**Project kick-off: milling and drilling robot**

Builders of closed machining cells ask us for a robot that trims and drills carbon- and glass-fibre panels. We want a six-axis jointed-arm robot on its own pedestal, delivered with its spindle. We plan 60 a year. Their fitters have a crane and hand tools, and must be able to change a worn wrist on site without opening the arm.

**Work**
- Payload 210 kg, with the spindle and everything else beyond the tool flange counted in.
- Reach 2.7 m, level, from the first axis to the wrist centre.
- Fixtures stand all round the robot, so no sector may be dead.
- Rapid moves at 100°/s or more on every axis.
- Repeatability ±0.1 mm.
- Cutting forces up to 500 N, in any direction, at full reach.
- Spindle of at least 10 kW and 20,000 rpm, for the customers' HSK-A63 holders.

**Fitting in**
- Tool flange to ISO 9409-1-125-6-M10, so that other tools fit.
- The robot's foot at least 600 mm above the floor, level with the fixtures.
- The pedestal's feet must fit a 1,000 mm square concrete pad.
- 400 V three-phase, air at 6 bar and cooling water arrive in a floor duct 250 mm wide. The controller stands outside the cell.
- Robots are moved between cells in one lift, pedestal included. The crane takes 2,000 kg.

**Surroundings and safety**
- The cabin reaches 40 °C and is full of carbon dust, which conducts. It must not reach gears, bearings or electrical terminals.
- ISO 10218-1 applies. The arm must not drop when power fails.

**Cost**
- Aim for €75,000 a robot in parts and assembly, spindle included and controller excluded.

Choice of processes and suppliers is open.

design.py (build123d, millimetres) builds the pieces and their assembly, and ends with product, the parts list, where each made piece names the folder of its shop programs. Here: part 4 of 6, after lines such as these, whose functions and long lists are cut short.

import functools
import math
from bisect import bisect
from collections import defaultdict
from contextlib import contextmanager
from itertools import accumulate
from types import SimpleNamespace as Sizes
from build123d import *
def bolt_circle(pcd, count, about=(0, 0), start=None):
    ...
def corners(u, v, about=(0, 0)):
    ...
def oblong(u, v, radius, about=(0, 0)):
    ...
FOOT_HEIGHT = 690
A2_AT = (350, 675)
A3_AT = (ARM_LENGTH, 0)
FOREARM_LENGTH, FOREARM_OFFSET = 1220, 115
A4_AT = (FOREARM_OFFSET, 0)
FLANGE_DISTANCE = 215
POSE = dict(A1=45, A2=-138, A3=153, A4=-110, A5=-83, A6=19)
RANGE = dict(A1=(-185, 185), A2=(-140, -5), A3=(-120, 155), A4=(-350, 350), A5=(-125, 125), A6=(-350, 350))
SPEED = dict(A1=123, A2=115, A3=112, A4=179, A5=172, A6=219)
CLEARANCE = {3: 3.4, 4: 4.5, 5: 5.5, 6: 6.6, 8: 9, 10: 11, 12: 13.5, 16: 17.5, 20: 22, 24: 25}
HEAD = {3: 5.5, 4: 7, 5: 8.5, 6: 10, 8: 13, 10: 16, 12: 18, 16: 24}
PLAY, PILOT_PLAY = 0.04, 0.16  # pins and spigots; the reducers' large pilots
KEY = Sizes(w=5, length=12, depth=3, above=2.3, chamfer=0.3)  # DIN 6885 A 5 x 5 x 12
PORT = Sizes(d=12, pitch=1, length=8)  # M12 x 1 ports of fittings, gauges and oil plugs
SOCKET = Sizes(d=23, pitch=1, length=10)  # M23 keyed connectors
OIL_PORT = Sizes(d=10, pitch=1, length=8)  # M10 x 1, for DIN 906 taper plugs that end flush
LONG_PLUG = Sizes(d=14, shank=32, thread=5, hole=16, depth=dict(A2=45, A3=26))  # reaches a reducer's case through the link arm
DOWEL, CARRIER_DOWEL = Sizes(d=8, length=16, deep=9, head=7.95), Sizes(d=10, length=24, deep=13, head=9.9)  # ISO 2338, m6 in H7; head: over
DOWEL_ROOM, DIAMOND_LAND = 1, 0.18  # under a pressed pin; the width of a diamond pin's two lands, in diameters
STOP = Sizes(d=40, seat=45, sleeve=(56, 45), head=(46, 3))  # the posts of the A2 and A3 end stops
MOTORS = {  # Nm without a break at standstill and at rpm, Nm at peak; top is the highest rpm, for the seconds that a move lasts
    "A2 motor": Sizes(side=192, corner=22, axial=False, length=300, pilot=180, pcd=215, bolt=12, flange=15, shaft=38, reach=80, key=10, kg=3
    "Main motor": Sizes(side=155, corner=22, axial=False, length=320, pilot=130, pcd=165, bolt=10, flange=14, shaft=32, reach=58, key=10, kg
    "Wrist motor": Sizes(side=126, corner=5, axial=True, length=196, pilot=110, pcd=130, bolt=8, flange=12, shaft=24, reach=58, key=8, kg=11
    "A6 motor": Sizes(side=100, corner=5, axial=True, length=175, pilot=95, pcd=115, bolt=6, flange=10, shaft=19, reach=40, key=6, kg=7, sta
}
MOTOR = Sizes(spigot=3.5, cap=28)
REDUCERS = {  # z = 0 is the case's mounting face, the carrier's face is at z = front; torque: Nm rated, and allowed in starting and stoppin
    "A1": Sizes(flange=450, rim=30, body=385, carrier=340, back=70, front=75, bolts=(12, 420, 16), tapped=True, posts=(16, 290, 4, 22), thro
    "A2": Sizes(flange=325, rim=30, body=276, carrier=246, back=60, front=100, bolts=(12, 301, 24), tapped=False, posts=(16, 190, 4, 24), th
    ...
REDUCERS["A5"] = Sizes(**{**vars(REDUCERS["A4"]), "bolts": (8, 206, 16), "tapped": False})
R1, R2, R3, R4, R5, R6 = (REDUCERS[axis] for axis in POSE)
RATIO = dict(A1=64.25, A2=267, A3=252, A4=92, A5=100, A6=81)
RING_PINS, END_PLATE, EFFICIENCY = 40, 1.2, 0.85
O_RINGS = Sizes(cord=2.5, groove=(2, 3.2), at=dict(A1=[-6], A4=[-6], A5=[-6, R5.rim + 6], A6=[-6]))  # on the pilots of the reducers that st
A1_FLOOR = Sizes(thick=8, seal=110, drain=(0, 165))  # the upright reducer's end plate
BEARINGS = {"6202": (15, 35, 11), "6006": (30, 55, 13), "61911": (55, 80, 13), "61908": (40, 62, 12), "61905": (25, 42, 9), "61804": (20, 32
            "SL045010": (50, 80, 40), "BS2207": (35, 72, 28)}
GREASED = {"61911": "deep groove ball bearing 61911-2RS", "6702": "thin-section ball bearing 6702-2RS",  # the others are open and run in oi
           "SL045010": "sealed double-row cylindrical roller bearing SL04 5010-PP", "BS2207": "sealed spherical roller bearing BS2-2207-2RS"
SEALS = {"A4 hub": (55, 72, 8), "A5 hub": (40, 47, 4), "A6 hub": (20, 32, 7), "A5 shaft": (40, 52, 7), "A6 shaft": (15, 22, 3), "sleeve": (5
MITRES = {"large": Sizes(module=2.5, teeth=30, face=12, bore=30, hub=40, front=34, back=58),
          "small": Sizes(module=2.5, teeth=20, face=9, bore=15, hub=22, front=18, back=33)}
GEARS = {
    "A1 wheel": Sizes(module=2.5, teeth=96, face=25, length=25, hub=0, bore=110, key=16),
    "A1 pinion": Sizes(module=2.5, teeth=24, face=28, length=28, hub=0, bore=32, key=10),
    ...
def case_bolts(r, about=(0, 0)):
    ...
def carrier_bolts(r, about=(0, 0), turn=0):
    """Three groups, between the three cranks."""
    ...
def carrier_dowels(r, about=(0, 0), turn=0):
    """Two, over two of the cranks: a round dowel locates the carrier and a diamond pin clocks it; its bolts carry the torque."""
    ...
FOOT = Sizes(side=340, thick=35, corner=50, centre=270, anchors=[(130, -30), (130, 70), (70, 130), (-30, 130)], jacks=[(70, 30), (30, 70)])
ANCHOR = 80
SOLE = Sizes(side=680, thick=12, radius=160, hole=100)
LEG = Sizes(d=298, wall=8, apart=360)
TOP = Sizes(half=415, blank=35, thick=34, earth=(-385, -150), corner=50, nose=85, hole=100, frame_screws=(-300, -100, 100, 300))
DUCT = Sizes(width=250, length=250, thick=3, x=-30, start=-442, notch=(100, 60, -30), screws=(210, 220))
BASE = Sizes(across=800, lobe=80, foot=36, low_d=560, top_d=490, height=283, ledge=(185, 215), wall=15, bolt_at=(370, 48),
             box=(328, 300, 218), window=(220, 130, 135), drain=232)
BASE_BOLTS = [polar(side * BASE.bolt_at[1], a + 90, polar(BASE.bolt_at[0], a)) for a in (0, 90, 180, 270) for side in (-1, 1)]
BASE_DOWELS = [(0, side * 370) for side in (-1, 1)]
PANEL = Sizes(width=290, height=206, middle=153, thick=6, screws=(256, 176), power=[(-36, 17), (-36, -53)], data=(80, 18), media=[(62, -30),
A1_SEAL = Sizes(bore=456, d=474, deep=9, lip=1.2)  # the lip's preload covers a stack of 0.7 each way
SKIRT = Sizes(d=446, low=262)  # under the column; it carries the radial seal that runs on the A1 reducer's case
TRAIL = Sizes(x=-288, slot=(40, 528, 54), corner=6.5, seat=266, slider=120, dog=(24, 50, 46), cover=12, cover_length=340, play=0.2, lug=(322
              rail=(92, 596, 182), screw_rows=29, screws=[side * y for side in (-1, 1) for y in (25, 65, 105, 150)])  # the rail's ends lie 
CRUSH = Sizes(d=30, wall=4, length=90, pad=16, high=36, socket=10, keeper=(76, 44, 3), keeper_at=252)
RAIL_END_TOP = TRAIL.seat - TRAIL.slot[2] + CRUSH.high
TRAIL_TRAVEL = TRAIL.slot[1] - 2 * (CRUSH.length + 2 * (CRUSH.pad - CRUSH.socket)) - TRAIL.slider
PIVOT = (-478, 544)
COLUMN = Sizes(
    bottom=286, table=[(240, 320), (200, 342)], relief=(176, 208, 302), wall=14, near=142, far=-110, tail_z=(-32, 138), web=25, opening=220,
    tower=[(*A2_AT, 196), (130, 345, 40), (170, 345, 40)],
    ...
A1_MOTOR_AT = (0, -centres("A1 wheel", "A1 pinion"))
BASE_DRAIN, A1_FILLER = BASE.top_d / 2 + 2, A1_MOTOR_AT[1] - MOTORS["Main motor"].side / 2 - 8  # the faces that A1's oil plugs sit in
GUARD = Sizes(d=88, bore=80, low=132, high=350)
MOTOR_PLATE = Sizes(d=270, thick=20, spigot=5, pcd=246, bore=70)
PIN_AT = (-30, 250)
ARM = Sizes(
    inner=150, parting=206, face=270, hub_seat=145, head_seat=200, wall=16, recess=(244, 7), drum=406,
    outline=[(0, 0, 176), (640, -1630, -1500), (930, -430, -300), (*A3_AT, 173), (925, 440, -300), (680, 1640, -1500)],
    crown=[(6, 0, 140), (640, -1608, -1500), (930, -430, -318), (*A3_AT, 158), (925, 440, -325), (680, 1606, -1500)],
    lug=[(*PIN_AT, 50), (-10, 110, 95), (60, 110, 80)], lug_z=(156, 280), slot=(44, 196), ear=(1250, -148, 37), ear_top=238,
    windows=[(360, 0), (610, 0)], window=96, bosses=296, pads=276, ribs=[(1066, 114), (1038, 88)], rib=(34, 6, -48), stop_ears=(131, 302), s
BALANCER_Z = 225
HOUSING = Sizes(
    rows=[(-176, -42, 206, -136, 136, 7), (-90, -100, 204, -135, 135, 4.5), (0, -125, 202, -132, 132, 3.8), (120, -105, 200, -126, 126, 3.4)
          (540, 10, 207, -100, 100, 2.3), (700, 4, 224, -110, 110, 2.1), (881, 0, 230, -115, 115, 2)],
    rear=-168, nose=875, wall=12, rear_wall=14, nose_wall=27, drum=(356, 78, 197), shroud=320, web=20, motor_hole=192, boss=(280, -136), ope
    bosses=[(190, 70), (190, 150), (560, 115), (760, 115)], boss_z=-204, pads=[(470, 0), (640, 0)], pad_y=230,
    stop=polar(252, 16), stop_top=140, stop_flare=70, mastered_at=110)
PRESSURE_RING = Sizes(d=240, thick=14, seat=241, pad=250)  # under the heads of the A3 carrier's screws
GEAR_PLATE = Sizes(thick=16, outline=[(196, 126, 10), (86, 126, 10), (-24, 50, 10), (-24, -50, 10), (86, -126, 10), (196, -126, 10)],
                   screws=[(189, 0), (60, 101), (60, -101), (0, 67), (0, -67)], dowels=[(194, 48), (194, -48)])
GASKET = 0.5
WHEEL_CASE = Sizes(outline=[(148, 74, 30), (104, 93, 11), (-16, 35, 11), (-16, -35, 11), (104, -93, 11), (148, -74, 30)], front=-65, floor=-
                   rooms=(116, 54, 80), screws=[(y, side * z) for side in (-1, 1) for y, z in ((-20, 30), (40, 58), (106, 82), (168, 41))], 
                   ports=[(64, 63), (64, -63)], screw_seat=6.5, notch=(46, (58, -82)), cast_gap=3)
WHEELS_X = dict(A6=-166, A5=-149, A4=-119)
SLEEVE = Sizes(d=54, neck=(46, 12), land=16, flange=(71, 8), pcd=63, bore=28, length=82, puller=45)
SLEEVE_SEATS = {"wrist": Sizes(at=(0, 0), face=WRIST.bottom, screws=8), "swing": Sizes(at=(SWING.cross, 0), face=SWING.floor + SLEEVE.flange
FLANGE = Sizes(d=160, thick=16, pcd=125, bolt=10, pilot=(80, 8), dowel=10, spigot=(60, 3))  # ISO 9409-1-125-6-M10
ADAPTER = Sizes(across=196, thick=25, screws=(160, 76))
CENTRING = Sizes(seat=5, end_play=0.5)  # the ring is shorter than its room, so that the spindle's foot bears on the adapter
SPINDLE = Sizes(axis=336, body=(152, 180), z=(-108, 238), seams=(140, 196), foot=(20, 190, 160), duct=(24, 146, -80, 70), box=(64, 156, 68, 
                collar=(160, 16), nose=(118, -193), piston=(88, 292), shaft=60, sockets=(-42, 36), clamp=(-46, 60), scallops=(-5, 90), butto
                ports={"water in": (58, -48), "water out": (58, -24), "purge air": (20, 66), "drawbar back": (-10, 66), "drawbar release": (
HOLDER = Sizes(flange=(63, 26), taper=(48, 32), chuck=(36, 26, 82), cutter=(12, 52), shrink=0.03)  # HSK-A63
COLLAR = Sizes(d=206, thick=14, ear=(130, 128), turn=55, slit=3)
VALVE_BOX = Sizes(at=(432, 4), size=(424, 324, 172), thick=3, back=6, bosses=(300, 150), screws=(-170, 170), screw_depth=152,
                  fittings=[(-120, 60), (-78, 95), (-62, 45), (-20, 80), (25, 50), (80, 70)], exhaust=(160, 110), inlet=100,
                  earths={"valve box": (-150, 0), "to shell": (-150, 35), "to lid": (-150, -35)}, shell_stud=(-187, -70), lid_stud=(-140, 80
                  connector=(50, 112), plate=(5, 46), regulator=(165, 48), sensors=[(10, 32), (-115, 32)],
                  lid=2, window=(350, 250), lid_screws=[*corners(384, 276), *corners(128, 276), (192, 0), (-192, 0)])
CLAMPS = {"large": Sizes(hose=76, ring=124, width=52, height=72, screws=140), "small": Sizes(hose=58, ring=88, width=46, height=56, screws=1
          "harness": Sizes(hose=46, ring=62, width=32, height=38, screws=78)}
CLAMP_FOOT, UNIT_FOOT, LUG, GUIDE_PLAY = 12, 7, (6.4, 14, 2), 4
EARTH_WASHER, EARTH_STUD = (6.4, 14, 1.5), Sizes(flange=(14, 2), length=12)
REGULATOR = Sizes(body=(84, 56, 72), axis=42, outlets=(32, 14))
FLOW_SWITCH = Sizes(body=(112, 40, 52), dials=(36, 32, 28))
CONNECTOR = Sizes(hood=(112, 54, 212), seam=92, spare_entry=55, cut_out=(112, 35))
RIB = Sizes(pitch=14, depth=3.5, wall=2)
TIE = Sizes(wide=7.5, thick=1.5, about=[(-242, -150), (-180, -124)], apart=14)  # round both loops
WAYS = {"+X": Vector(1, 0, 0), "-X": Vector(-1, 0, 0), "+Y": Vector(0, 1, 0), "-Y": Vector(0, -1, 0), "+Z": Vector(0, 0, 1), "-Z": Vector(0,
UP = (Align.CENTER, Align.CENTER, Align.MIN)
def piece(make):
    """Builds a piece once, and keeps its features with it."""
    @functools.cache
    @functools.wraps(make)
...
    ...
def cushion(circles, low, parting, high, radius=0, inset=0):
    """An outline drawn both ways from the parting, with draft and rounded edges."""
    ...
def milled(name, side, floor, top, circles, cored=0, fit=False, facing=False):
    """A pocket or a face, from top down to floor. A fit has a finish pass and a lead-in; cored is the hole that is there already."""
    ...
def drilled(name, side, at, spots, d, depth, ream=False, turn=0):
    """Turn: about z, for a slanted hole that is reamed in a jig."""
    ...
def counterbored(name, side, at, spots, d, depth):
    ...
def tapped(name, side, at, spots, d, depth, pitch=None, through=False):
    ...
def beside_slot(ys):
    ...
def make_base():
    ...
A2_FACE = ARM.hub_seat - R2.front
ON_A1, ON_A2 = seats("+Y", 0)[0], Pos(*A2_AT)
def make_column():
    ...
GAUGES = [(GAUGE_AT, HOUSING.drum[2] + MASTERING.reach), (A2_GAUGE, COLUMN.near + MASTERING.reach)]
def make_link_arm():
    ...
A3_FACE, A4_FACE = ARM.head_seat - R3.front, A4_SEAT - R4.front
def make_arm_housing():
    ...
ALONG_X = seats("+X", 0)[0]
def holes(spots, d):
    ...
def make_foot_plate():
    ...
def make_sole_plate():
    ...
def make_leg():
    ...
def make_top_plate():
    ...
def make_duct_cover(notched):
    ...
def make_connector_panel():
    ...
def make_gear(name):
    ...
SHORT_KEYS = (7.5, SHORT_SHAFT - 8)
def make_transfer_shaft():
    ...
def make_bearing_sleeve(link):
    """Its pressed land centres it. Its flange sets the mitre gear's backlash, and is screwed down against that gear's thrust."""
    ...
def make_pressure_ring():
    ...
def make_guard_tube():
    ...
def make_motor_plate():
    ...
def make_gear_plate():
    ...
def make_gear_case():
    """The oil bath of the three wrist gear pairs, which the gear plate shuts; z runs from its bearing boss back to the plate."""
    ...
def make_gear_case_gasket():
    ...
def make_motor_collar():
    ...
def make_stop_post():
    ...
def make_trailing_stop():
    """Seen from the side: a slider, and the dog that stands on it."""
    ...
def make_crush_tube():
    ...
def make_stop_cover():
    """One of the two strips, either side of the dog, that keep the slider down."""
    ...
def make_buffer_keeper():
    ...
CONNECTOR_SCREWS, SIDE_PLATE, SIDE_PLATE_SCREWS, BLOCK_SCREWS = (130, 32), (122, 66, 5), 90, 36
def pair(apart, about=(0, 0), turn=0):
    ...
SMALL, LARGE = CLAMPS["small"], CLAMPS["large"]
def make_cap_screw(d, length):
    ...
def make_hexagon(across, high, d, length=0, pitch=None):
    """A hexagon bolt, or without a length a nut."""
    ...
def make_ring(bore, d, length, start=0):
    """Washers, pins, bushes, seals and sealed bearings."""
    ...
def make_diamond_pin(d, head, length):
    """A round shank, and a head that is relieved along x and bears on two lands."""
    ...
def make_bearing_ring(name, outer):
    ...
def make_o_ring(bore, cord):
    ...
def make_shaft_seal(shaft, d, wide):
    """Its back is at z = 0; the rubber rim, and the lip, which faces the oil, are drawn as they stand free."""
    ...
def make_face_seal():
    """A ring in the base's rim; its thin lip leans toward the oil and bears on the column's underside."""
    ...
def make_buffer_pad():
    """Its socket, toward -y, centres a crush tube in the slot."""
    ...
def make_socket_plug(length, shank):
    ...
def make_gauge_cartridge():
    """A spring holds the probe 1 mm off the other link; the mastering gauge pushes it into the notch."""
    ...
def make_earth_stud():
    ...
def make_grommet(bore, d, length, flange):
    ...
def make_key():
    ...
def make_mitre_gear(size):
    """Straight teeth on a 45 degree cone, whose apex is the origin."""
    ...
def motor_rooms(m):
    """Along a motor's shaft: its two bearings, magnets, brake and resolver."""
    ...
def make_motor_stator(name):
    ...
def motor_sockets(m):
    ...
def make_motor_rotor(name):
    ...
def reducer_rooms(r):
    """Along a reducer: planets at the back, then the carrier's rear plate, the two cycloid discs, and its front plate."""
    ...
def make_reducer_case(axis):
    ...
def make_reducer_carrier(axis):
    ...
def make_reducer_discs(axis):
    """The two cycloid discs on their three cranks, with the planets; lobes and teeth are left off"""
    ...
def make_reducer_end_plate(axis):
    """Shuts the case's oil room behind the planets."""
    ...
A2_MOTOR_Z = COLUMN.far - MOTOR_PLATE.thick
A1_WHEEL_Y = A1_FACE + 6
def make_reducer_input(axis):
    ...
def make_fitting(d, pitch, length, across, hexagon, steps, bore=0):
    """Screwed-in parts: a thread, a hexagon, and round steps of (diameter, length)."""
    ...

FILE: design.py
@piece
def make_spindle_body():
    """About the spindle's own axis; its foot faces -x."""
    s = SPINDLE
    (deep, wide), (low, high) = s.body, s.z
    foot = FLANGE_DISTANCE + ADAPTER.thick - s.axis
    with BuildPart() as spindle:
        with BuildSketch(Plane.XY.offset(low)):
            Rectangle(deep, wide)
            chamfer(vertices(), 10)
        extrude(amount=high - low)
        for z in s.seams:
            with BuildSketch(Plane.XY.offset(z)):
                Rectangle(deep + 2, wide + 2)
                RectangleRounded(deep - 3, wide - 3, 18, mode=Mode.SUBTRACT)
            extrude(amount=2, mode=Mode.SUBTRACT)
        with Locations(*[(x, y, low) for x, y in corners(56, wide)]):
            Box(2, 3, s.seams[0] - low, align=UP, mode=Mode.SUBTRACT)
        for out, across, z0, z1 in (s.duct, s.box):
            add(prism("+X", deep / 2 - 10, deep / 2 + out, oblong(across, z1 - z0, 5, (0, (z0 + z1) / 2))))
        for z in s.scallops:
            milled("scallop", "-Y", 14 - wide / 2, -wide / 2, [(-deep / 2, z, 13), (26 - deep / 2, z, 13)])
        for side, at, spots in SPINDLE_SCREWS:
            counterbored("screw heads", side, at, spots, HEAD[5] + 1.5, 5)
            tapped("cover screws", side, at - 5 * sum(WAYS[side]), spots, 5, 10)
        add(prism("+X", foot, 10 - deep / 2, oblong(*s.foot[1:], 24)))
        add([ring(0, s.collar[0], low - s.collar[1], low), boss("-Z", low, s.nose[1], s.nose[0]), ring(0, s.piston[0], high, s.piston[1])])
        add(boss("+Y", s.box[1] / 2, s.box[1] / 2 + s.button[1], s.button[0], s.button[2]))  # the tool release button
        with Locations(*[(deep / 2, y, s.seams[0] + 2) for y in (-wide / 2, wide / 2)]):  # the corners are relieved for the rear cover's tie rods
            Box(32, 32, high - s.seams[0], align=UP, mode=Mode.SUBTRACT)
        with BuildSketch(*[Plane.YZ.rotated((0, 0, angle)).offset(s.nose[0] / 2 - 3) for angle in range(45, 360, 90)]):  # sockets of the nose's plug screws
            with Locations((0, s.nose_screws)):
                RegularPolygon(2.5, 6, major_radius=False)
        extrude(amount=6, mode=Mode.SUBTRACT)
        for place in seats("+X", foot, corners(*ADAPTER.screws)):
            add([ring(0, CLEARANCE[10], 0, s.foot[0], place), ring(0, HEAD[10] + 1, s.foot[0], deep + 60, place)], mode=Mode.SUBTRACT)
        counterbored("centring seat", "-X", foot, [(0, 0)], FLANGE.pilot[0], CENTRING.seat)
        add([ring(0, s.shaft + PLAY, s.nose[1], high - 40), ring(0, s.shaft + 22, -60 - PLAY, 110 + PLAY)], mode=Mode.SUBTRACT)
        tapped("coolant union", "+Z", s.piston[1], [(0, 0)], PORT.d, 11, PORT.pitch)
        tapped("water and air ports", "+Z", high, list(s.ports.values()), PORT.d, 11, PORT.pitch)
        tapped("hose clamp screws", "+Y", wide / 2, pair(SMALL.screws, s.clamp, 90), 8, 16)
        tapped("connectors", "+Z", s.box[3], SPINDLE_SOCKETS, SOCKET.d, SOCKET.length + 3, SOCKET.pitch)
    return spindle.part


SPINDLE_SOCKETS = [(SPINDLE.body[0] / 2 + SPINDLE.box[0] / 2, y) for y in SPINDLE.sockets]
SPINDLE_SCREWS = [*[("+X", SPINDLE.body[0] / 2 + high, pair(across - 50, (0, (z0 + z1) / 2 - 10))) for high, across, z0, z1 in (SPINDLE.duct, SPINDLE.box)],  # of its covers
                  ("-Y", -SPINDLE.body[1] / 2, [*corners(40, 24, (0, -84)), (42, 86), (42, 53)]), ("-Y", -SPINDLE.box[1] / 2, [(110, 84)]), ("+X", SPINDLE.body[0] / 2, pair(130, (0, -96)))]
GAUGE_LINE = SPINDLE.nose[1] - 8
TOOL_TIP = GAUGE_LINE - HOLDER.flange[1] - HOLDER.chuck[2] - HOLDER.cutter[1]


@piece
def make_spindle_shaft():
    d, long = HOLDER.taper
    with BuildPart() as shaft:
        add([ring(0, SPINDLE.shaft, GAUGE_LINE, SPINDLE.z[1] - 42), ring(0, SPINDLE.shaft + 20, -60, 110), ring(0, SPINDLE.shaft + 14, GAUGE_LINE, SPINDLE.nose[1] - 1)])
        add(spun([(0, 0), (d / 2, 0), (d / 2 - (long + 1) / 20, long + 1), (0, long + 1)], Pos(0, 0, GAUGE_LINE)), mode=Mode.SUBTRACT)
    return shaft.part


@piece
def make_tool_holder():
    (d, long), (flange, high), (root, tip, reach) = HOLDER.taper, HOLDER.flange, HOLDER.chuck
    bore = HOLDER.cutter[0] - HOLDER.shrink
    with BuildPart() as holder:
        add(spun([(0, long), (d / 2 - long / 20, long), (d / 2, 0), (flange / 2, 0), (flange / 2, -14), (flange / 2 - 4, -16), (flange / 2 - 4, -20), (flange / 2, -22), (flange / 2, -high),
                  (root / 2, -high), (tip / 2, -high - reach), (bore / 2, -high - reach), (bore / 2, 40 - high - reach), (0, 40 - high - reach)]))
    return holder.part


@piece
def make_cutter():
    d, long = HOLDER.cutter
    with BuildPart() as cutter:
        Cylinder(d / 2, long + 40, align=UP)
        with PolarLocations(d / 2, 3):
            Cylinder(d / 4, 28, align=UP, mode=Mode.SUBTRACT)
    return cutter.part


@piece
def make_hose_clamp(size, play=0):
    """Stands on z = 0, with the hose along x; with play, the hose slides through it."""
    c = CLAMPS[size]
    along = Pos(0, 0, c.height) * ALONG_X
    with BuildPart() as clamp:
        with BuildSketch():
            RectangleRounded(c.width - 14, c.screws + 22, 8)
            holes(pair(c.screws, turn=90), CLEARANCE[8])
        extrude(amount=CLAMP_FOOT)
        Box(c.width - 14, 0.6 * c.ring, c.height, align=UP)
        add([ring(0, c.ring, 5 - c.width / 2, c.width / 2 - 5, along), ring(0, c.ring - 14, -c.width / 2 - 6, c.width / 2 + 6, along)])
        with Locations((0, 0, c.height + c.ring / 2)):
            Box(c.width - 22, 34, 14)
        add(ring(0, c.hose + play, -c.width, c.width, along), mode=Mode.SUBTRACT)
    return clamp.part


@piece
def make_cable_tie():
    hoses = [(x, 0, SMALL.hose / 2) for x in (0, math.dist(*TIE.about))]
    with BuildPart() as tie:
        extrude(outline(hoses, -TIE.thick) - outline(hoses), TIE.wide / 2, both=True)
        with Locations((hoses[1][0] / 3, SMALL.hose / 2 + 3, 0)):
            Box(9, 6, TIE.wide + 4)
    return tie.part


@piece
def make_wear_ring():
    bore, rim, half = LARGE.hose / 2, LARGE.ring / 2 - 3, LARGE.width / 2
    with BuildPart() as wear:
        add(spun([(bore + 2, -half), (rim - 6, -half), (rim, 8 - half), (rim, -2), (rim - 2, 0), (rim, 2), (rim, half - 8), (rim - 6, half), (bore + 2, half), (bore, 8), (bore, -8)]))
    return wear.part


@piece
def make_corrugated_hose(d, points):
    path = Edge.make_spline([Vector(p) for p in points])
    count = 2 * round(path.length / RIB.pitch)
    frames = [Plane(path @ 0, z_dir=path % 0)]
    for k in range(1, count + 1):
        ahead = path % (k / count)
        frames.append(Plane(path @ (k / count), frames[-1].y_dir.cross(ahead), ahead))
    outer = Solid.make_loft([Wire.make_circle(d / 2 - RIB.depth * (k % 2), frame) for k, frame in enumerate(frames)], ruled=True)
    inner = Solid.make_loft([Wire.make_circle(d / 2 - RIB.depth - RIB.wall, frame) for frame in frames[::2]], ruled=True)
    walls = [face for solid in (outer, inner) for face in solid.faces() if face.geom_type != GeomType.PLANE]
    ends = [Face(a.outer_wire(), [b.outer_wire()]) for a, b in zip(*(solid.faces().filter_by(GeomType.PLANE) for solid in (outer, inner)))]
    with BuildPart() as hose:
        solid = Solid(Shell(walls + ends))
        add(solid if solid.volume > 0 else Solid(solid.wrapped.Complemented()), clean=False)
    return hose.part


@piece
def make_block_unit(size, screws, knobs):
    """Valves, sensors and modules: a block on two screws, with round knobs of (x, y, diameter, height) on it."""
    with BuildPart() as unit:
        with BuildSketch():
            RectangleRounded(*size[:2], 4)
        extrude(amount=size[2])
        add([ring(0, d, size[2], size[2] + high, Pos(x, y)) for x, y, d, high in knobs])
        counterbored("screw heads", "+Z", size[2] + 30, pair(screws), HEAD[5] + 1, size[2] + 30 - UNIT_FOOT)
        drilled("screws", "+Z", size[2], pair(screws), CLEARANCE[5], size[2])
    return unit.part


@piece
def make_flow_switch():
    (_, wide, _), (apart, high, d) = FLOW_SWITCH.body, FLOW_SWITCH.dials
    with BuildPart() as switch:
        add(make_block_unit(FLOW_SWITCH.body, BLOCK_SCREWS, ()))
        add([ring(d - 8, d, 0, 3, place) for place in seats("+Y", wide / 2, pair(apart, (0, high)))])
    return switch.part


@piece
def make_regulator():
    with BuildPart() as regulator:
        add(make_block_unit(REGULATOR.body, BLOCK_SCREWS, ()))
        tapped("bowl", "+X", REGULATOR.body[0] / 2, [(0, REGULATOR.axis)], 30, 12, 1.5)
        tapped("inlet", "+Z", REGULATOR.body[2], [(0, 0)], PORT.d, 11, PORT.pitch)
        for side, way in (("+Y", 1), ("-Y", -1)):
            tapped("side outlets", side, way * REGULATOR.body[1] / 2, [REGULATOR.outlets], PORT.d, 11, PORT.pitch)
    return regulator.part


@piece
def make_heavy_connector():  # size 24 B: holes 130 x 32, cut-out 112 x 35
    long, wide, high = CONNECTOR.hood
    with BuildPart() as connector:
        with BuildSketch():
            RectangleRounded(CONNECTOR_SCREWS[0] + 14, wide, 4)
            holes(corners(*CONNECTOR_SCREWS), CLEARANCE[5])
        extrude(amount=UNIT_FOOT)
        add(cushion(oblong(long, wide, 8), UNIT_FOOT, UNIT_FOOT, high, 8))
        with Locations((0, 0, CONNECTOR.seam)):
            Box(long + 2, wide + 4, 12)
        add([prism("+Y", -wide / 2 - 7, wide / 2 + 7, [(x, CONNECTOR.seam - 28, 11), (x, CONNECTOR.seam + 16, 6)]) for x, _ in pair(long - 40)])
        add(ring(0, 32, 0, long / 2 + 22, Pos(0, 0, high - 30) * ALONG_X))
        add(ring(20, 36, long / 2 - 4, long / 2 + 3, Pos(0, 0, CONNECTOR.spare_entry) * ALONG_X))
    return connector.part


# ---- The links as they stand
FLIP = Rot(180, 0, 0)
FLOOR = Location()
HOOD_AT = Rot(0, 0, POSE["A1"])
BASE_AT = Pos(0, 0, FOOT_HEIGHT) * HOOD_AT
COLUMN_AT = Pos(0, 0, FOOT_HEIGHT) * Rot(90, 0, 0)
ARM_AT = COLUMN_AT * ON_A2 * Rot(0, 0, -POSE["A2"])
FORE_AT = ARM_AT * Pos(*A3_AT) * Rot(0, 0, -POSE["A3"])
WRIST_AT = FORE_AT * Pos(FOREARM_LENGTH, FOREARM_OFFSET) * Rot(POSE["A4"], 0, 0)
SWING_AT = WRIST_AT * Rot(0, 0, POSE["A5"])
TOOL_AT = SWING_AT * Rot(POSE["A6"], 0, 0)
SPINDLE_AT = TOOL_AT * Pos(SPINDLE.axis, 0, 0)
PULL = (COLUMN_AT.inverse() * ARM_AT * Pos(*PIN_AT)).position - Vector(*PIVOT)
BALANCER_AT = COLUMN_AT * Pos(*PIVOT, BALANCER_Z) * Rot(0, 0, math.degrees(math.atan2(PULL.Y, PULL.X)))
VALVE_BOX_AT = ARM_AT * Pos(*VALVE_BOX.at, ARM.bosses + VALVE_BOX.size[2]) * FLIP
COLLAR_AT = TOOL_AT * Pos(FLANGE_DISTANCE - COLLAR.thick - 1, 0, 0) * ALONG_X * Rot(0, 0, COLLAR.turn)
FRAMES = {"frame": HOOD_AT, "column": COLUMN_AT, "link arm": ARM_AT, "forearm": FORE_AT, "wrist": WRIST_AT, "swing": SWING_AT, "tool": SPINDLE_AT}
WHITE, BLACK, GREY, STEEL, ALUMINIUM = "#e4e5e4 paint", "#1b1c1f paint", "#55585c paint", "steel", "aluminium"

# ---- What the assembly gathers: each piece's places and entry, the bodies, joins, joints, and the order of work
places, shapes, pieces, bodies, joins, joints, couples, drives, cables, benches = defaultdict(list), {}, {}, defaultdict(list), [], [], [], [], [], [[]]


def part(name, make, *size, **entry):
    shapes[name] = make(*size)
    threads = [feature.entry for feature in make.features[size] if feature.kind == "thread"]
    pieces[name] = {**entry, **({"threads": threads} if threads else {})}
    return name


def made(name, material, finish, make, *size):
    return part(name, make, *size, folder=name.lower().replace(" ", "_"), material=material, finish=finish)


def bought(name, sold_as, finish, grams, make, *size, material="steel", **entry):
    """Without grams, it is solid steel."""
    return part(name, make, *size, bought=sold_as, finish=finish, grams=round(grams or make(*size).volume * 0.00785, 1), material=material, **entry)


def out(place, axis=(0, 0, 1)):
    return tuple((place * Pos(*axis)).position - place.position)


def on(frame, side, at, spots=((0, 0),)):
    return [frame * place for place in seats(side, at, spots)]


def copy(name, link, place):
    places[name].append(place)
    bodies[link].append(f"{name}-{len(places[name])}")
    return bodies[link][-1]


def step(names, way=None, travel=60, **how):
    """Way: a direction, or a list of (direction, distance) from the place outward."""
    moves = {"path": [tuple(Vector(along) * far) for along, far in way]} if isinstance(way, list) else {"from": way, "travel": travel}
    benches[-1].append({"put": names, **(moves if way and benches[-1] else {}), **how})


def put(name, link, where, way=None, travel=60, join=None):
    """Puts copies at their places; they come along way, or else along their own z. Join: (copy, kind)."""
    where = where if isinstance(where, list) else [where]
    names = [copy(name, link, place) for place in where]
    step(names, way or out(where[0]), travel)
    joins.extend([each, *join] for each in names if join)
    return names if len(names) > 1 else names[0]


def screws(d, length, link, where, travel=0):
    """Class 12.9, tightened by torque, with thread locker, which also seals those that reach into oil."""
    return put(part(f"Screw M{d}x{length}", make_cap_screw, d, length, bought=f"ISO4762 M{d}x{length}"), link, where, travel=max(travel, length + 15))


def dowels(link, where, seat, pin=DOWEL):  # m6 in H7; both are drawn at their nominal size
    """A round dowel, and a diamond pin whose relief faces it and takes up the scatter in the distance between their holes."""
    first, second = (place * Pos(0, 0, DOWEL_ROOM - pin.deep) for place in where)
    dowel = part(f"Dowel {pin.d}x{pin.length}", make_ring, 0, pin.d, pin.length, bought=f"ISO2338 {pin.d}x{pin.length}")
    diamond = bought(f"Diamond pin {pin.d}x{pin.length}", f"hardened diamond locating pin, shank {pin.d} m6, head {pin.head}, {pin.length} long", STEEL, 0, make_diamond_pin, pin.d, pin.head, pin.length)
    for name, place in ((dowel, first), (diamond, Plane(second.position, first.position - second.position, out(second)).location)):
        put(name, link, place, travel=20, join=(seat, "press"))


def shaft_seal(size, link, place, seat, way=None, travel=40):
    name = bought("Shaft seal {}x{}".format(*size), "rotary shaft seal {} x {} x {}, FKM".format(*size), "black rubber", size[0] * size[2] / 14, make_shaft_seal, *size, material="rubber FKM")
    put(name, link, place, way, travel, (seat, "press"))


def sealing_caps(d, high, link, where, seat):
    name = bought(f"Sealing cap {d}", f"rubber-covered sealing cap {d} x {high}, NBR", "black rubber", d * d * high / 600, make_ring, 0, d + 0.3, high, -high, material="rubber NBR")
    put(name, link, where, travel=20, join=(seat, "press"))


def flush_plugs(link, where):
    put(bought("Flush oil plug", "magnetic taper plug DIN906 M10x1", "zinc steel", 0, make_socket_plug, OIL_PORT.length, 0), link, where, travel=20)


lugs = {}


def earth(name, link, place, welded_to=None):
    """A protective conductor's lug on bare metal, under a spring washer, on a screw or a weld stud of its own; it is drawn without its barrel"""
    if welded_to:
        place *= Pos(0, 0, EARTH_STUD.flange[1])
        put(bought("Earth stud", "aluminium earth weld stud M6 x 12 with contact flange", ALUMINIUM, 2, make_earth_stud, material="aluminium 5052-H32"), link, place, travel=20, join=(welded_to, "weld"))
    lugs[name] = place
    put(bought("Earth lug", "tinned ring cable lug M6, 16 mm2", "nickel", 0, make_ring, *LUG, material="copper"), link, place, travel=20)
    put(bought("Earth washer", "conical spring washer DIN6796 M6, pressed flat", "zinc steel", 0, make_ring, *EARTH_WASHER), link, place * Pos(0, 0, LUG[2]), travel=20)
    top = place * Pos(0, 0, LUG[2] + EARTH_WASHER[2])
    if welded_to:
        put(part("Nut M6", make_hexagon, 10, 5.2, 6, bought="ISO4032 M6"), link, top, travel=20)
    else:
        screws(6, 10, link, [top])


@contextmanager
def aside(name, way, travel=0):
    """What is put meanwhile is built on a bench of its own, and then brought in as one."""
    benches.append([])
    yield
    steps = benches.pop()
    benches[-1].append({"group": name, "steps": steps})
    step(["@" + name], way, travel)


def hinge(name, parent, link, place, **more):
    joints.append({"name": name, "type": "hinge", "on": parent, "moves": link, "at": tuple(place.position), "axis": out(place), **more})


def axis(name, parent, link, place):
    hinge(name, parent, link, place, range=[end - POSE[name] for end in RANGE[name]])


def follows(link, parent, place, driver, ratio, between, **more):
    hinge(link, parent, link, place)
    couples.append({"follows": link, "drive": driver, "ratio": ratio, "between": between, **more})

def in_mesh(place, teeth, mate, mate_teeth):
    """A gear's place, turned until its teeth mesh with its mate's. Spur gears have their z the same way; mitre gears, away from their apex."""
    def phase(a, b, count):
        toward = (a.inverse() * b * Pos(0, 0, 1)).position
        return math.atan2(toward.Y, toward.X) * count / math.tau
    return place * Rot(0, 0, (phase(place, mate, teeth) + phase(mate, place, mate_teeth) - 0.5) % 1 * 360 / teeth)


def gear(name):
    return made(name, "case-hardening steel 16MnCr5", STEEL, make_gear, name)


def mitre(size):
    g = MITRES[size]
    return bought(f"{size.title()} mitre gear", f"hardened mitre gear, module {g.module}, {g.teeth} teeth, bore {g.bore} with keyway", STEEL, g.teeth ** 3 / 75, make_mitre_gear, size)


def key(link, shaft, place, d, z):  # tight in its P9 seat; both are drawn at 5
    name = bought("Key", "parallel key DIN6885 A 5 x 5 x 12, steel C45", STEEL, 0, make_key)
    put(name, link, place * Pos(d / 2 - KEY.depth, 0, z) * Rot(0, 90, 0), out(place, (1, 0, 0)), 6, join=(shaft, "press"))


def bearing(size, place, way, outer, inner, travel=40):
    """Outer and inner: the links of its rings. Gives both rings."""
    bore, d, wide = BEARINGS[size]
    sold_as = f"{GREASED.get(size, f'deep groove ball bearing {size}')}, {bore} x {d} x {wide}"
    rings = [copy(bought(f"Bearing {size} {side} ring", sold_as, STEEL, (d * d - bore * bore) * wide / 450, make_bearing_ring, size, side == "outer"), link, place)
             for side, link in (("outer", outer), ("inner", inner))]
    step(rings, way, travel)
    return rings


def pressed(rings, *seats_of_rings):
    joins.extend([each, seat, "press"] for each, seat in zip(rings, seats_of_rings))


def reducer(name, case_link, case_at, carrier_link, carrier_at, input_at, way=None, travel=120):
    """A bought cycloidal reducer with its main bearings and seals, bolted on with flange sealant. Gives its input, and the part next to that which turns with the axis."""
    r = REDUCERS[name]
    rooms = reducer_rooms(r)
    sold_as = f"cycloidal reducer {r.flange} mm, {RATIO[name]} to 1, {r.torque[0]} Nm rated, {r.torque[1]} Nm peak, with angular-contact main bearings, seals and input gear"
    sold_as += ", and a ground seal track on its case" * (name == "A1")
    unit = lambda title, share, finish, make, *size: bought(f"{name} reducer {title}", sold_as, finish, 1000 * r.kg * share, make, *size)
    names = [copy(unit("input gear", 0, STEEL, make_reducer_input, name), f"{name} input", input_at),
             copy(unit("carrier", 0.42, STEEL, make_reducer_carrier, name), carrier_link, carrier_at),
             copy(unit("end plate", 0, STEEL, make_reducer_end_plate, name), case_link, carrier_at),
             copy(unit("cycloid stage", 0.25, STEEL, make_reducer_discs, name), carrier_link, carrier_at),
             copy(unit("case", 0.24, dict(A4=WHITE, A5=WHITE, A6=BLACK).get(name, "blackened steel"), make_reducer_case, name), case_link, case_at),
             copy(unit("seal", 0.002, "black rubber", make_ring, r.carrier, rooms.race, 6), case_link, case_at * Pos(0, 0, rooms.mouth - 5.5)),
             *[copy(unit("main bearing", 0, "chrome", make_ring, r.carrier - 3 + PLAY, rooms.race, rooms.wide), case_link, case_at * Pos(0, 0, z)) for z in (rooms.discs - rooms.wide, rooms.front)]]
    names += [copy(bought(f"{name} reducer O-ring", sold_as, "black rubber", r.body / 50, make_o_ring, r.body - 2 * O_RINGS.groove[0], O_RINGS.cord, material="rubber NBR"), case_link, case_at * Pos(0, 0, z))
              for z in O_RINGS.at.get(name, ())]
    step(names, way, travel)
    return [names[0], names[1 if name in ("A1", "A3", "A6") else 2]]


sockets = {}


def motor(name, size, link, place, rotor_at, ratio, races=(), **more):
    """A bought servo motor with its brake and resolver; races are the bodies of its bearings' ball races, if they have their own. Gives its rotor."""
    m = MOTORS[size]
    rooms = motor_rooms(m)
    sold_as = (f"AC servo motor 400 V {m.rated * m.rpm / 9549:.1f} kW, {m.rated} Nm at {m.rpm} rpm, {m.stall} Nm at stall, {m.top} rpm top speed, {m.side} mm oil-tight flange with shaft seal, "
               "with 24 V holding brake and resolver (70 + j100 ohm at 8 kHz, ratio 0.5)")
    unit = lambda title, share, finish, make, *sizes: bought(f"{size} {title}", sold_as, finish, 1000 * m.kg * share, make, *sizes)
    names = [copy(unit("stator", 0.66, BLACK, make_motor_stator, size), link, place),
             copy(unit("rotor", 0.22, STEEL, make_motor_rotor, size), f"{name} input" if name in ("A2", "A3") else f"{name} rotor", rotor_at),
             copy(unit("brake", 0.09, "zinc steel", make_ring, m.shaft + 3, rooms.bore, rooms.brake[1] - rooms.brake[0]), link, place * Pos(0, 0, rooms.brake[0])),
             copy(unit("resolver", 0, "copper", make_ring, m.shaft + 1, 52, rooms.resolver[1] - rooms.resolver[0]), link, place * Pos(0, 0, rooms.resolver[0])),
             copy(unit("lid", 0.004, ALUMINIUM, make_ring, 0, 0.76 * m.side - 6, 3), link, place * Pos(0, 0, -m.length - MOTOR.cap - 3)),
             *[copy(unit("ball race", 0, "chrome", make_ring, m.shaft + PLAY, m.shaft + 24 - PLAY, 12), race, place * Pos(0, 0, z)) for z, race in zip(rooms.bearings, [*races, link, link])]]
    step(names)
    sockets[name] = [Sizes(link=link, place=place * socket, d=d) for socket, d in zip(motor_sockets(m), (m.plug, SOCKET.d))]
    # An axis gives what the weaker of motor and reducer does, and the amplifier limits the current to suit; the rated torque holds up to the motor's rated rpm, the speed is that of a rapid move
    rated, peak = (round(min(torque * ratio * EFFICIENCY, allowed)) for torque, allowed in zip((m.rated, m.peak), REDUCERS[name].torque))
    drives.append({"joint": name, "by": names[:2], "rated": rated, "peak": peak, "speed": min(SPEED[name], 6 * m.top / ratio), "brake": True, **more})
    return names[1]


def motor_screws(size, link, place, length):
    m = MOTORS[size]
    screws(m.bolt, length, link, on(place, "-Z", -m.flange, bolt_circle(m.pcd, 4)), m.length + length + MOTOR.cap)


def fitting(name, sold_as, finish, grams, across, hexagon, steps, port=PORT, bore=0, material="brass"):
    return bought(name, sold_as, finish, grams, make_fitting, port.d, port.pitch, port.length, across, hexagon, steps, bore, material=material)


def oil_plug():
    return fitting("Oil plug", "magnetic screw plug M12x1", "brass", 20, 17, 6, ((12, 1),))


def stop_post(name, link, place, casting):
    with aside(f"{name} stop", out(place), STOP.seat + 10):
        post = put(made("Stop post", "alloy steel 42CrMo4", "blackened steel", make_stop_post), link, place)
        sleeve = bought("Stop sleeve", "polyurethane buffer tube {} x {} x {}, 92 Shore A".format(STOP.d, *STOP.sleeve), "black rubber", 65, make_ring, STOP.d - 0.4, *STOP.sleeve, material="TPU")
        put(sleeve, link, place, out(place * FLIP), 100, (post, "press"))
    joins.append([post, casting, "press"])


def coupling():
    return fitting("Tube coupling", "push-in bulkhead coupling M12x1 for 10 mm tube, air or water", "nickel", 70, 22, 12, ((18, 8), (24, 22), (16, 8)), bore=7)


def tube_fitting():
    return fitting("Tube fitting", "straight push-in air fitting M12x1", "nickel", 22, 17, 6, ((16, 12),), bore=7)


def heavy_connector():
    return bought("Heavy connector", "modular heavy-duty connector, size 24 B, 70 A power contacts, with earth and signal contacts, levers and high hood", GREY, 900, make_heavy_connector, material="aluminium")


def grommet(name, bore, d, length, flange):
    return bought(name, f"split rubber grommet {bore} x {d}", "black rubber", d * d * length / 1100, make_grommet, bore, d, length, flange, material="rubber EPDM")


def teeth(*names):
    return [GEARS[name].teeth for name in names]


def build_pedestal():
    feet = put(made("Foot plate", "mild steel S235", "#77797c paint", make_foot_plate), "frame", [Rot(0, 0, a) * Pos(FOOT.centre, FOOT.centre) for a in (0, 90, 180, 270)])
    sole = put(made("Sole plate", "mild steel S235", "#77797c paint", make_sole_plate), "frame", Pos(0, 0, FOOT.thick))
    legs = put(made("Leg", "mild steel S235", "#34363a paint", make_leg), "frame", on(FLOOR, "+Z", FOOT.thick + SOLE.thick, corners(LEG.apart, LEG.apart)), join=(sole, "weld"))
    top = put(made("Top plate", "mild steel S235", "#a9abae paint", make_top_plate), "frame", BASE_AT * Pos(0, 0, -TOP.thick))
    joins.extend([[foot, sole, "weld"] for foot in feet] + [[leg, top, "weld"] for leg in legs])  # MAG fillet welds
    resin = bought("Anchor resin", "injection resin from the anchor set, cured in the gap round the rod", "grey plastic", 3, make_ring, 20, CLEARANCE[20], FOOT.thick, material="resin")  # takes reversing shear
    for k, (foot, place) in enumerate(zip(feet, places["Foot plate"])):  # rods and resin go on 170 deep into the concrete; they are cut off at the floor
        spots = FOOT.anchors[2 * (k == 2):]
        rods = put(part("Anchor", make_ring, 0, 20, ANCHOR, -ANCHOR, bought=f"ROD M20x{ANCHOR}"), "frame", on(place, "+Z", ANCHOR, spots))
        joins.extend([rod, fill, "glue"] for rod, fill in zip(rods, put(resin, "frame", on(place, "+Z", 0, spots), travel=ANCHOR + 10, join=(foot, "glue"))))
    anchors = [place * Pos(0, 0, -ANCHOR) for place in places["Anchor"]]
    put(part("Anchor washer", make_ring, 21, 37, 3, bought="ISO7089 M20"), "frame", [at * Pos(0, 0, FOOT.thick) for at in anchors])
    put(part("Anchor nut", make_hexagon, 30, 18, 20, bought="ISO4032 M20"), "frame", [at * Pos(0, 0, FOOT.thick + 3) for at in anchors])
    run = [Pos(DUCT.x, DUCT.start - (k + 0.5) * DUCT.length) for k in range(3)]
    put(made("Duct end cover", "galvanised steel DX51D", "zinc steel", make_duct_cover, True), "frame", run[0])
    put(made("Duct cover", "galvanised steel DX51D", "zinc steel", make_duct_cover, False), "frame", run[1:])
    put(part("Locating pin", make_ring, 0, 20, 50, bought="ISO2338 20x50"), "frame", on(BASE_AT, "+Z", -20, BASE_DOWELS), join=(top, "press"))  # m6 in H7; both are drawn at 20


def build_trailing_stop(base):
    (wide, long, _), slot_at = TRAIL.slot, BASE_AT * Pos(TRAIL.x, 0, TRAIL.seat - TRAIL.slot[2])
    buffer = bought("Stop buffer", f"polyurethane buffer pad {wide} x {CRUSH.high} x {CRUSH.pad} with a {CRUSH.d} socket, 92 Shore A", "black rubber", 18, make_buffer_pad, material="TPU")
    for k, turn in enumerate((0, 180), 1):
        middle = slot_at * Rot(0, 0, turn) * Pos(0, (long - CRUSH.length) / 2 - CRUSH.pad + CRUSH.socket)
        with aside(f"A1 buffer {k}", out(BASE_AT), 60):
            tube = put(made("Crush tube", "mild steel S235", "zinc steel", make_crush_tube), "frame", on(middle, "+Y", -CRUSH.length / 2, [(0, CRUSH.high / 2)]))
            ends = [middle * Rot(0, 0, end) * Pos(0, (CRUSH.length + CRUSH.pad) / 2 - CRUSH.socket) for end in (180, 0)]
            pads = [put(buffer, "frame", end, out(end, (0, 1, 0)), 20, (tube, "press")) for end in ends]
        joins.extend([pad, base, "press"] for pad in pads)
    dog_at = on(slot_at, "+X", TRAIL.play - wide / 2, [(TRAIL_TRAVEL / 2, 0)])[0]
    put(made("Trailing stop", "alloy steel 42CrMo4", "blackened steel", make_trailing_stop), "trailing stop", dog_at, out(BASE_AT))
    put(made("Stop cover", "structural steel S355", "zinc steel", make_stop_cover), "frame", [BASE_AT * Pos(TRAIL.x, 0, TRAIL.seat) * Rot(0, 0, turn) for turn in (0, 180)])
    screws(10, 30, "frame", on(BASE_AT, "+Z", TRAIL.seat + TRAIL.cover, beside_slot(TRAIL.screws)))  # all their heads stand proud
    put(made("Buffer keeper", "mild steel S235", "zinc steel", make_buffer_keeper), "frame", on(BASE_AT, "+Z", RAIL_END_TOP, pair(2 * CRUSH.keeper_at, (TRAIL.x, 0), 90)))
    screws(6, 12, "frame", on(BASE_AT, "+Z", RAIL_END_TOP + CRUSH.keeper[2], beside_slot((-CRUSH.keeper_at, CRUSH.keeper_at))))
    joints.append({"name": "trailing stop", "type": "slide", "on": "frame", "moves": "trailing stop", "at": tuple(dog_at.position), "axis": out(BASE_AT, (0, 1, 0)), "range": [-TRAIL_TRAVEL, 0]})


# A1's oil bath holds the reducer and the spur pair. It is filled beside the motor, drained under the reducer, and shut by a radial seal on the reducer's case.
# The face seal outside that keeps dust off it and is a second barrier; the plug in the base's wall shows whether oil has come between the two.
def build_a1():
    up, down, (wheel_teeth, pinion_teeth) = (0, 0, 1), (0, 0, -1), teeth("A1 wheel", "A1 pinion")
    carrier_at = Pos(0, 0, FOOT_HEIGHT + BASE.ledge[1]) * Rot(0, 0, 90)
    wheel_at = carrier_at * Pos(0, 0, A1_WHEEL_Y - BASE.ledge[1])
    with aside("base and column", up, 80):
        sleeve, carrier = reducer("A1", "frame", BASE_AT * Pos(0, 0, BASE.ledge[1]), "column", carrier_at, carrier_at)
        wheel = put(gear("A1 wheel"), "A1 input", wheel_at, join=(sleeve, "press"))
        with aside("column", up, 80):
            column = put(made("Rotating column", "ductile iron", WHITE, make_column), "column", COLUMN_AT)
            shaft_seal(SEALS["A1 case"], "column", Pos(0, 0, FOOT_HEIGHT + SKIRT.low), column, down)
        put(made("Guard tube", "mild steel S235", "zinc steel", make_guard_tube), "column", Pos(0, 0, FOOT_HEIGHT + GUARD.low), down, 240, (column, "press"))
        screws(16, 140, "column", on(carrier_at, "-Z", reducer_rooms(R1).rear, carrier_bolts(R1)))
        floor, floor_z = "A1 reducer end plate-1", END_PLATE - R1.back - A1_FLOOR.thick
        sealing_caps(HEAD[16] + 2, 6.5, "frame", on(carrier_at, "-Z", floor_z, carrier_bolts(R1)), floor)
        shaft_seal((GUARD.d + 2, A1_FLOOR.seal, A1_FLOOR.thick), "frame", carrier_at * Pos(0, 0, floor_z), floor, down)
        flush_plugs("frame", on(carrier_at, "-Z", floor_z, [A1_FLOOR.drain]))
        with aside("base", down, 180):
            base = put(made("Base", "ductile iron", WHITE, make_base), "frame", BASE_AT)
            seal = bought("A1 face seal", f"axial lip seal {A1_SEAL.bore} x {A1_SEAL.d}, NBR, with steel case and spring", "black rubber", 120, make_face_seal, material="rubber NBR")
            put(seal, "frame", BASE_AT * Pos(0, 0, BASE.height - A1_SEAL.deep), join=(base, "press"))  # its greased lip presses with 0.15 N a mm: 15 Nm of drag
            flush_plugs("frame", on(BASE_AT, "+Y", BASE_DRAIN - 1, [(0, BASE.drain)]))
            build_trailing_stop(base)
        screws(12, 55, "frame", on(BASE_AT, "-Z", BASE.ledge[0], case_bolts(R1)), 250)
    put(part("Foot bolt", make_hexagon, 36, 15, 24, 65, bought="ISO4017 M24x65"), "frame", on(BASE_AT, "+Z", BASE.foot - 2, BASE_BOLTS), travel=80)
    flush_plugs("column", on(COLUMN_AT, "-Z", A1_FILLER, [(0, COLUMN.filler)]))
    screws(8, 12, "column", on(COLUMN_AT, "+Z", COLUMN.stud_top, [COLUMN.stud]))
    panel_at = on(BASE_AT, "-X", -BASE.box[0], [(0, PANEL.middle)])[0] * Rot(0, 0, 180)
    put(made("Connector panel", "mild steel S235", "zinc steel", make_connector_panel), "frame", panel_at)
    screws(8, 16, "frame", on(panel_at, "+Z", PANEL.thick, corners(*PANEL.screws)))
    put(heavy_connector(), "frame", on(panel_at, "+Z", PANEL.thick, PANEL.power))
    screws(5, 12, "frame", on(panel_at, "+Z", PANEL.thick + UNIT_FOOT, [p for at in PANEL.power for p in corners(*CONNECTOR_SCREWS, at)]))
    put(fitting("Data connector", "keyed M23 panel connector with its plug, 17 poles", GREY, 160, 30, 8, ((28, 50), (22, 22)), SOCKET), "frame", on(panel_at, "+Z", PANEL.thick, [PANEL.data]))
    put(coupling(), "frame", on(panel_at, "+Z", PANEL.thick, PANEL.media))
    earth("pedestal", "frame", BASE_AT * Pos(*TOP.earth, TOP.blank - TOP.thick))
    earth("base", "frame", panel_at * Pos(*PANEL.earth, PANEL.thick))
    earth("column", "column", on(COLUMN_AT, "-Z", COLUMN.earth_seat, [COLUMN.earth])[0])
    motor_at = on(COLUMN_AT, "-Y", COLUMN.motor_pad, [A1_MOTOR_AT])[0]
    pinion_at = in_mesh(on(COLUMN_AT, "+Y", A1_WHEEL_Y - 1.5, [A1_MOTOR_AT])[0], pinion_teeth, wheel_at, wheel_teeth)
    with aside("A1 motor", up, 80):
        rotor = motor("A1", "Main motor", "column", motor_at, pinion_at * Pos(0, 0, COLUMN.motor_pad - A1_WHEEL_Y + 1.5) * FLIP, RATIO["A1"] * wheel_teeth / pinion_teeth)
        pinion = put(gear("A1 pinion"), "A1 rotor", pinion_at, down, join=(rotor, "press"))
    motor_screws("Main motor", "column", motor_at, 35)
    axis("A1", "frame", "column", carrier_at * FLIP)
    follows("A1 input", "column", carrier_at, "A1", RATIO["A1"], [sleeve, carrier], unit=True)
    follows("A1 rotor", "column", motor_at * FLIP, "A1 input", -wheel_teeth / pinion_teeth, [pinion, wheel])


# The A2 and A3 reducers are shut in themselves; each has one oil plug, which is on top with the link arm leant back and underneath with it forward.
# Bolt friction alone (0.15) holds 22 kNm at A2's carrier and 20 at A3's; a steel ring spreads A3's 69 kN a screw, so that the aluminium bears 95 MPa of its 165.
# The spindle counts toward the payload. With the forearm level and 210 kg in all, A3 holds 4.0 kNm; its motor gives 5.6 at a standstill without a break.
def build_a2_a3():
    near, far = out(COLUMN_AT), out(COLUMN_AT * FLIP)
    a2_at, a3_at = COLUMN_AT * Pos(*A2_AT, ARM.hub_seat) * FLIP, FORE_AT * Pos(0, 0, ARM.head_seat) * FLIP
    stop_post("A2", "column", COLUMN_AT * Pos(*COLUMN.stop, COLUMN.near), "Rotating column-1")
    with aside("link arm", near, 290):
        put(made("Link arm", "ductile iron", WHITE, make_link_arm), "link arm", ARM_AT)
        put(bought("Gauge cartridge", "mastering gauge cartridge M12x1 with sprung probe and cap", STEEL, 0, make_gauge_cartridge), "link arm", [ARM_AT * Pos(*at, seat) for at, seat in GAUGES])
        a2 = reducer("A2", "link arm", ARM_AT * Pos(0, 0, ARM.hub_seat) * FLIP, "column", a2_at, a2_at, far)
        screws(12, 50, "link arm", on(ARM_AT, "-Z", ARM.hub_seat - R2.rim, case_bolts(R2)))
        a3 = reducer("A3", "link arm", ARM_AT * Pos(*A3_AT, ARM.head_seat) * FLIP, "forearm", a3_at, a3_at, far)
        screws(12, 45, "link arm", on(ARM_AT, "-Z", ARM.head_seat - R3.rim, case_bolts(R3, A3_AT)))
        plug = bought("Long oil plug", "magnetic oil plug M10x1 with long head and sealing ring", "zinc steel", 0, make_socket_plug, LONG_PLUG.thread, LONG_PLUG.shank)
        put(plug, "link arm", [on(places[f"{name} reducer case"][0], "+Y", REDUCERS[name].body / 2 - 0.5, [(0, -deep)])[0] for name, deep in LONG_PLUG.depth.items()])
    screws(16, 50, "column", on(COLUMN_AT, "-Z", A2_FACE - COLUMN.web, carrier_bolts(R2, A2_AT)), 200)
    put(made("Motor plate", "aluminium 6061-T6", WHITE, make_motor_plate), "column", on(COLUMN_AT, "-Z", COLUMN.far, [A2_AT]))
    screws(10, 40, "column", on(COLUMN_AT, "-Z", A2_MOTOR_Z, bolt_circle(MOTOR_PLATE.pcd, 8, A2_AT)))
    motor_at = COLUMN_AT * Pos(*A2_AT, A2_MOTOR_Z)
    with aside("A2 motor", far, 100):
        motor("A2", "A2 motor", "column", motor_at * Rot(0, 0, 180), motor_at, RATIO["A2"])
    motor_screws("A2 motor", "column", motor_at, 30)
    with aside("arm housing", far, 100):
        housing = put(made("Arm housing", "aluminium A356", WHITE, make_arm_housing), "forearm", FORE_AT)
        dowels("forearm", on(FORE_AT, "+Z", A3_FACE, carrier_dowels(R3)), housing, CARRIER_DOWEL)
        dowels("forearm", on(FORE_AT, "+X", A4_FACE, carrier_dowels(R4, A4_AT)), housing, CARRIER_DOWEL)
        dowels("forearm", on(FORE_AT, "-X", HOUSING.rear, GEAR_PLATE.dowels), housing)
        stop_post("A3", "forearm", FORE_AT * Pos(*HOUSING.stop, HOUSING.stop_top), housing)
    heads = A3_FACE - HOUSING.web - PRESSURE_RING.thick
    put(made("Pressure ring", "alloy steel 42CrMo4", STEEL, make_pressure_ring), "forearm", FORE_AT * Pos(0, 0, heads), far, 260)
    screws(12, 55, "forearm", on(FORE_AT, "-Z", heads, carrier_bolts(R3)), 300)
    motor_at = FORE_AT * Pos(0, 0, A3_FACE)
    with aside("A3 motor", far, 340):
        motor("A3", "Main motor", "forearm", motor_at, motor_at, RATIO["A3"])
    motor_screws("Main motor", "forearm", motor_at, 30)
    for turn in (0, 180):
        half_at = FORE_AT * Pos(0, 0, HOUSING.boss[1]) * Rot(0, 0, turn) * FLIP
        put(made("Motor collar", "aluminium 5052-H32", BLACK, make_motor_collar), "forearm", half_at, [(out(half_at), 3), (out(half_at, (1, 0, 0)), 34), (out(half_at), 150)])
    screws(6, 12, "forearm", on(FORE_AT, "-Z", HOUSING.boss[1] - 3, bolt_circle(HOUSING.cover_pcd, 4)))
    axis("A2", "column", "link arm", a2_at)
    axis("A3", "link arm", "forearm", a3_at)
    follows("A2 input", "column", a2_at, "A2", RATIO["A2"], a2, unit=True)
    follows("A3 input", "forearm", a3_at, "A3", -RATIO["A3"], a3, unit=True)


def transfer_stage(name, link, seat_link, place):
    """A short shaft in its sleeve, with a mitre gear on its upper end; place is that gear's. Gives the sleeve, the shaft and the gear."""
    small, up, down = MITRES["small"], out(place * FLIP), out(place)
    sleeve = put(made(name, "steel C45", STEEL, make_bearing_sleeve, seat_link), seat_link, on(FRAMES[seat_link], "-Z", -small.back, [SLEEVE_SEATS[seat_link].at]))
    rings = [bearing("6202", place * Pos(0, 0, small.back + z), way, seat_link, link) for z, way in ((0, up), (SLEEVE.length - BEARINGS["6202"][2], down))]
    shaft_at = place * Pos(0, 0, small.front)
    shaft = put(made("Transfer shaft", "alloy steel 42CrMo4", STEEL, make_transfer_shaft), link, shaft_at, down, 120)
    joins.extend([each, seat, "press"] for both in rings for each, seat in zip(both, (sleeve, shaft)))
    for z in SHORT_KEYS:
        key(link, shaft, shaft_at, small.bore, z)
    return sleeve, shaft, put(mitre("small"), link, place, up, 30, (shaft, "press"))


def sleeve_screws(link):
    seat = SLEEVE_SEATS[link]
    screws(4, 16, link, on(FRAMES[link], "-Z", seat.face - SLEEVE.flange[1], bolt_circle(SLEEVE.pcd, seat.screws, seat.at)), 85)

def build_gear_case(links):
    """The three wheels in their oil bath, each on two bearings and behind a lip seal; the whole plugs onto the shafts' splines. Gives the wheels."""
    forward, back, case = out(FORE_AT, (1, 0, 0)), out(FORE_AT, (-1, 0, 0)), WHEEL_CASE
    along = lambda x: on(FORE_AT, "+X", x, [A4_AT])[0]
    wheel = lambda name: put(gear(f"{name} wheel"), links[name], along(WHEELS_X[name]))
    face, wide, inner_journal = HOUSING.rear - GEAR_PLATE.thick, BEARINGS["61911"][2], WHEELS_X["A6"] + GEARS["A6 wheel"].outside[-1][1]
    with aside("gear case", back, 130):
        box = put(made("Gear case", "aluminium 6061-T6", ALUMINIUM, make_gear_case), "forearm", on(FORE_AT, "-X", case.front))
        shaft_seal(SEALS["A4 hub"], "forearm", along(case.front - wide - 1) * FLIP, box, forward)
        # Each wheel takes its bearings on the press table; their outer rings then slide into seats warmed to 80 C, so that no force goes through the balls
        with aside("A4 wheel", back, 120):
            a4 = wheel("A4")
            shaft_seal(SEALS["A5 hub"], links["A4"], along(case.floor) * FLIP, a4, back, 80)
            pressed(bearing("61911", along(case.floor), forward, "forearm", links["A4"], 70), box, a4)
        pressed(bearing("61911", along(case.front - wide), forward, "forearm", links["A4"]), box, a4)
        with aside("A5 wheel", back, 120):
            a5 = wheel("A5")
            shaft_seal(SEALS["A6 hub"], links["A5"], along(inner_journal + BEARINGS["61804"][2] + 1 + SEALS["A6 hub"][2]) * FLIP, a5, back, 80)
            pressed(bearing("61908", along(WHEELS_X["A4"]), forward, links["A4"], links["A5"], 70), a4, a5)
            with aside("A6 wheel", back, 120):
                a6 = wheel("A6")
                for size, x in (("61905", WHEELS_X["A5"]), ("61804", inner_journal)):
                    pressed(bearing(size, along(x), forward, links["A5"], links["A6"], 70), a5, a6)
                bore, end, _ = GEARS["A6 wheel"].inside[0]
                sealing_caps(bore, 4, links["A6"], along(WHEELS_X["A6"] + end + 1) * FLIP, a6)
        dowels("forearm", on(FORE_AT, "-X", HOUSING.rear, case.dowels), box)
        put(made("Gear case gasket", "card", "#4d6b52 plastic", make_gear_case_gasket), "forearm", on(FORE_AT, "-X", HOUSING.rear + GASKET), travel=20)
        with aside("gear plate", back, 40):
            cover = put(made("Gear plate", "aluminium 6061-T6", BLACK, make_gear_plate), "forearm", on(FORE_AT, "-X", HOUSING.rear))
            pressed(bearing("61905", along(HOUSING.rear) * FLIP, forward, "forearm", links["A6"]), cover, a6)
        screws(5, 16, "forearm", on(FORE_AT, "-X", HOUSING.rear - case.screw_seat, case.screws))
        flush_plugs("forearm", on(FORE_AT, "-X", face, case.ports))
    screws(8, 20, "forearm", on(FORE_AT, "-X", face + 8.5, GEAR_PLATE.screws))
    return dict(A4=a4, A5=a5, A6=a6)
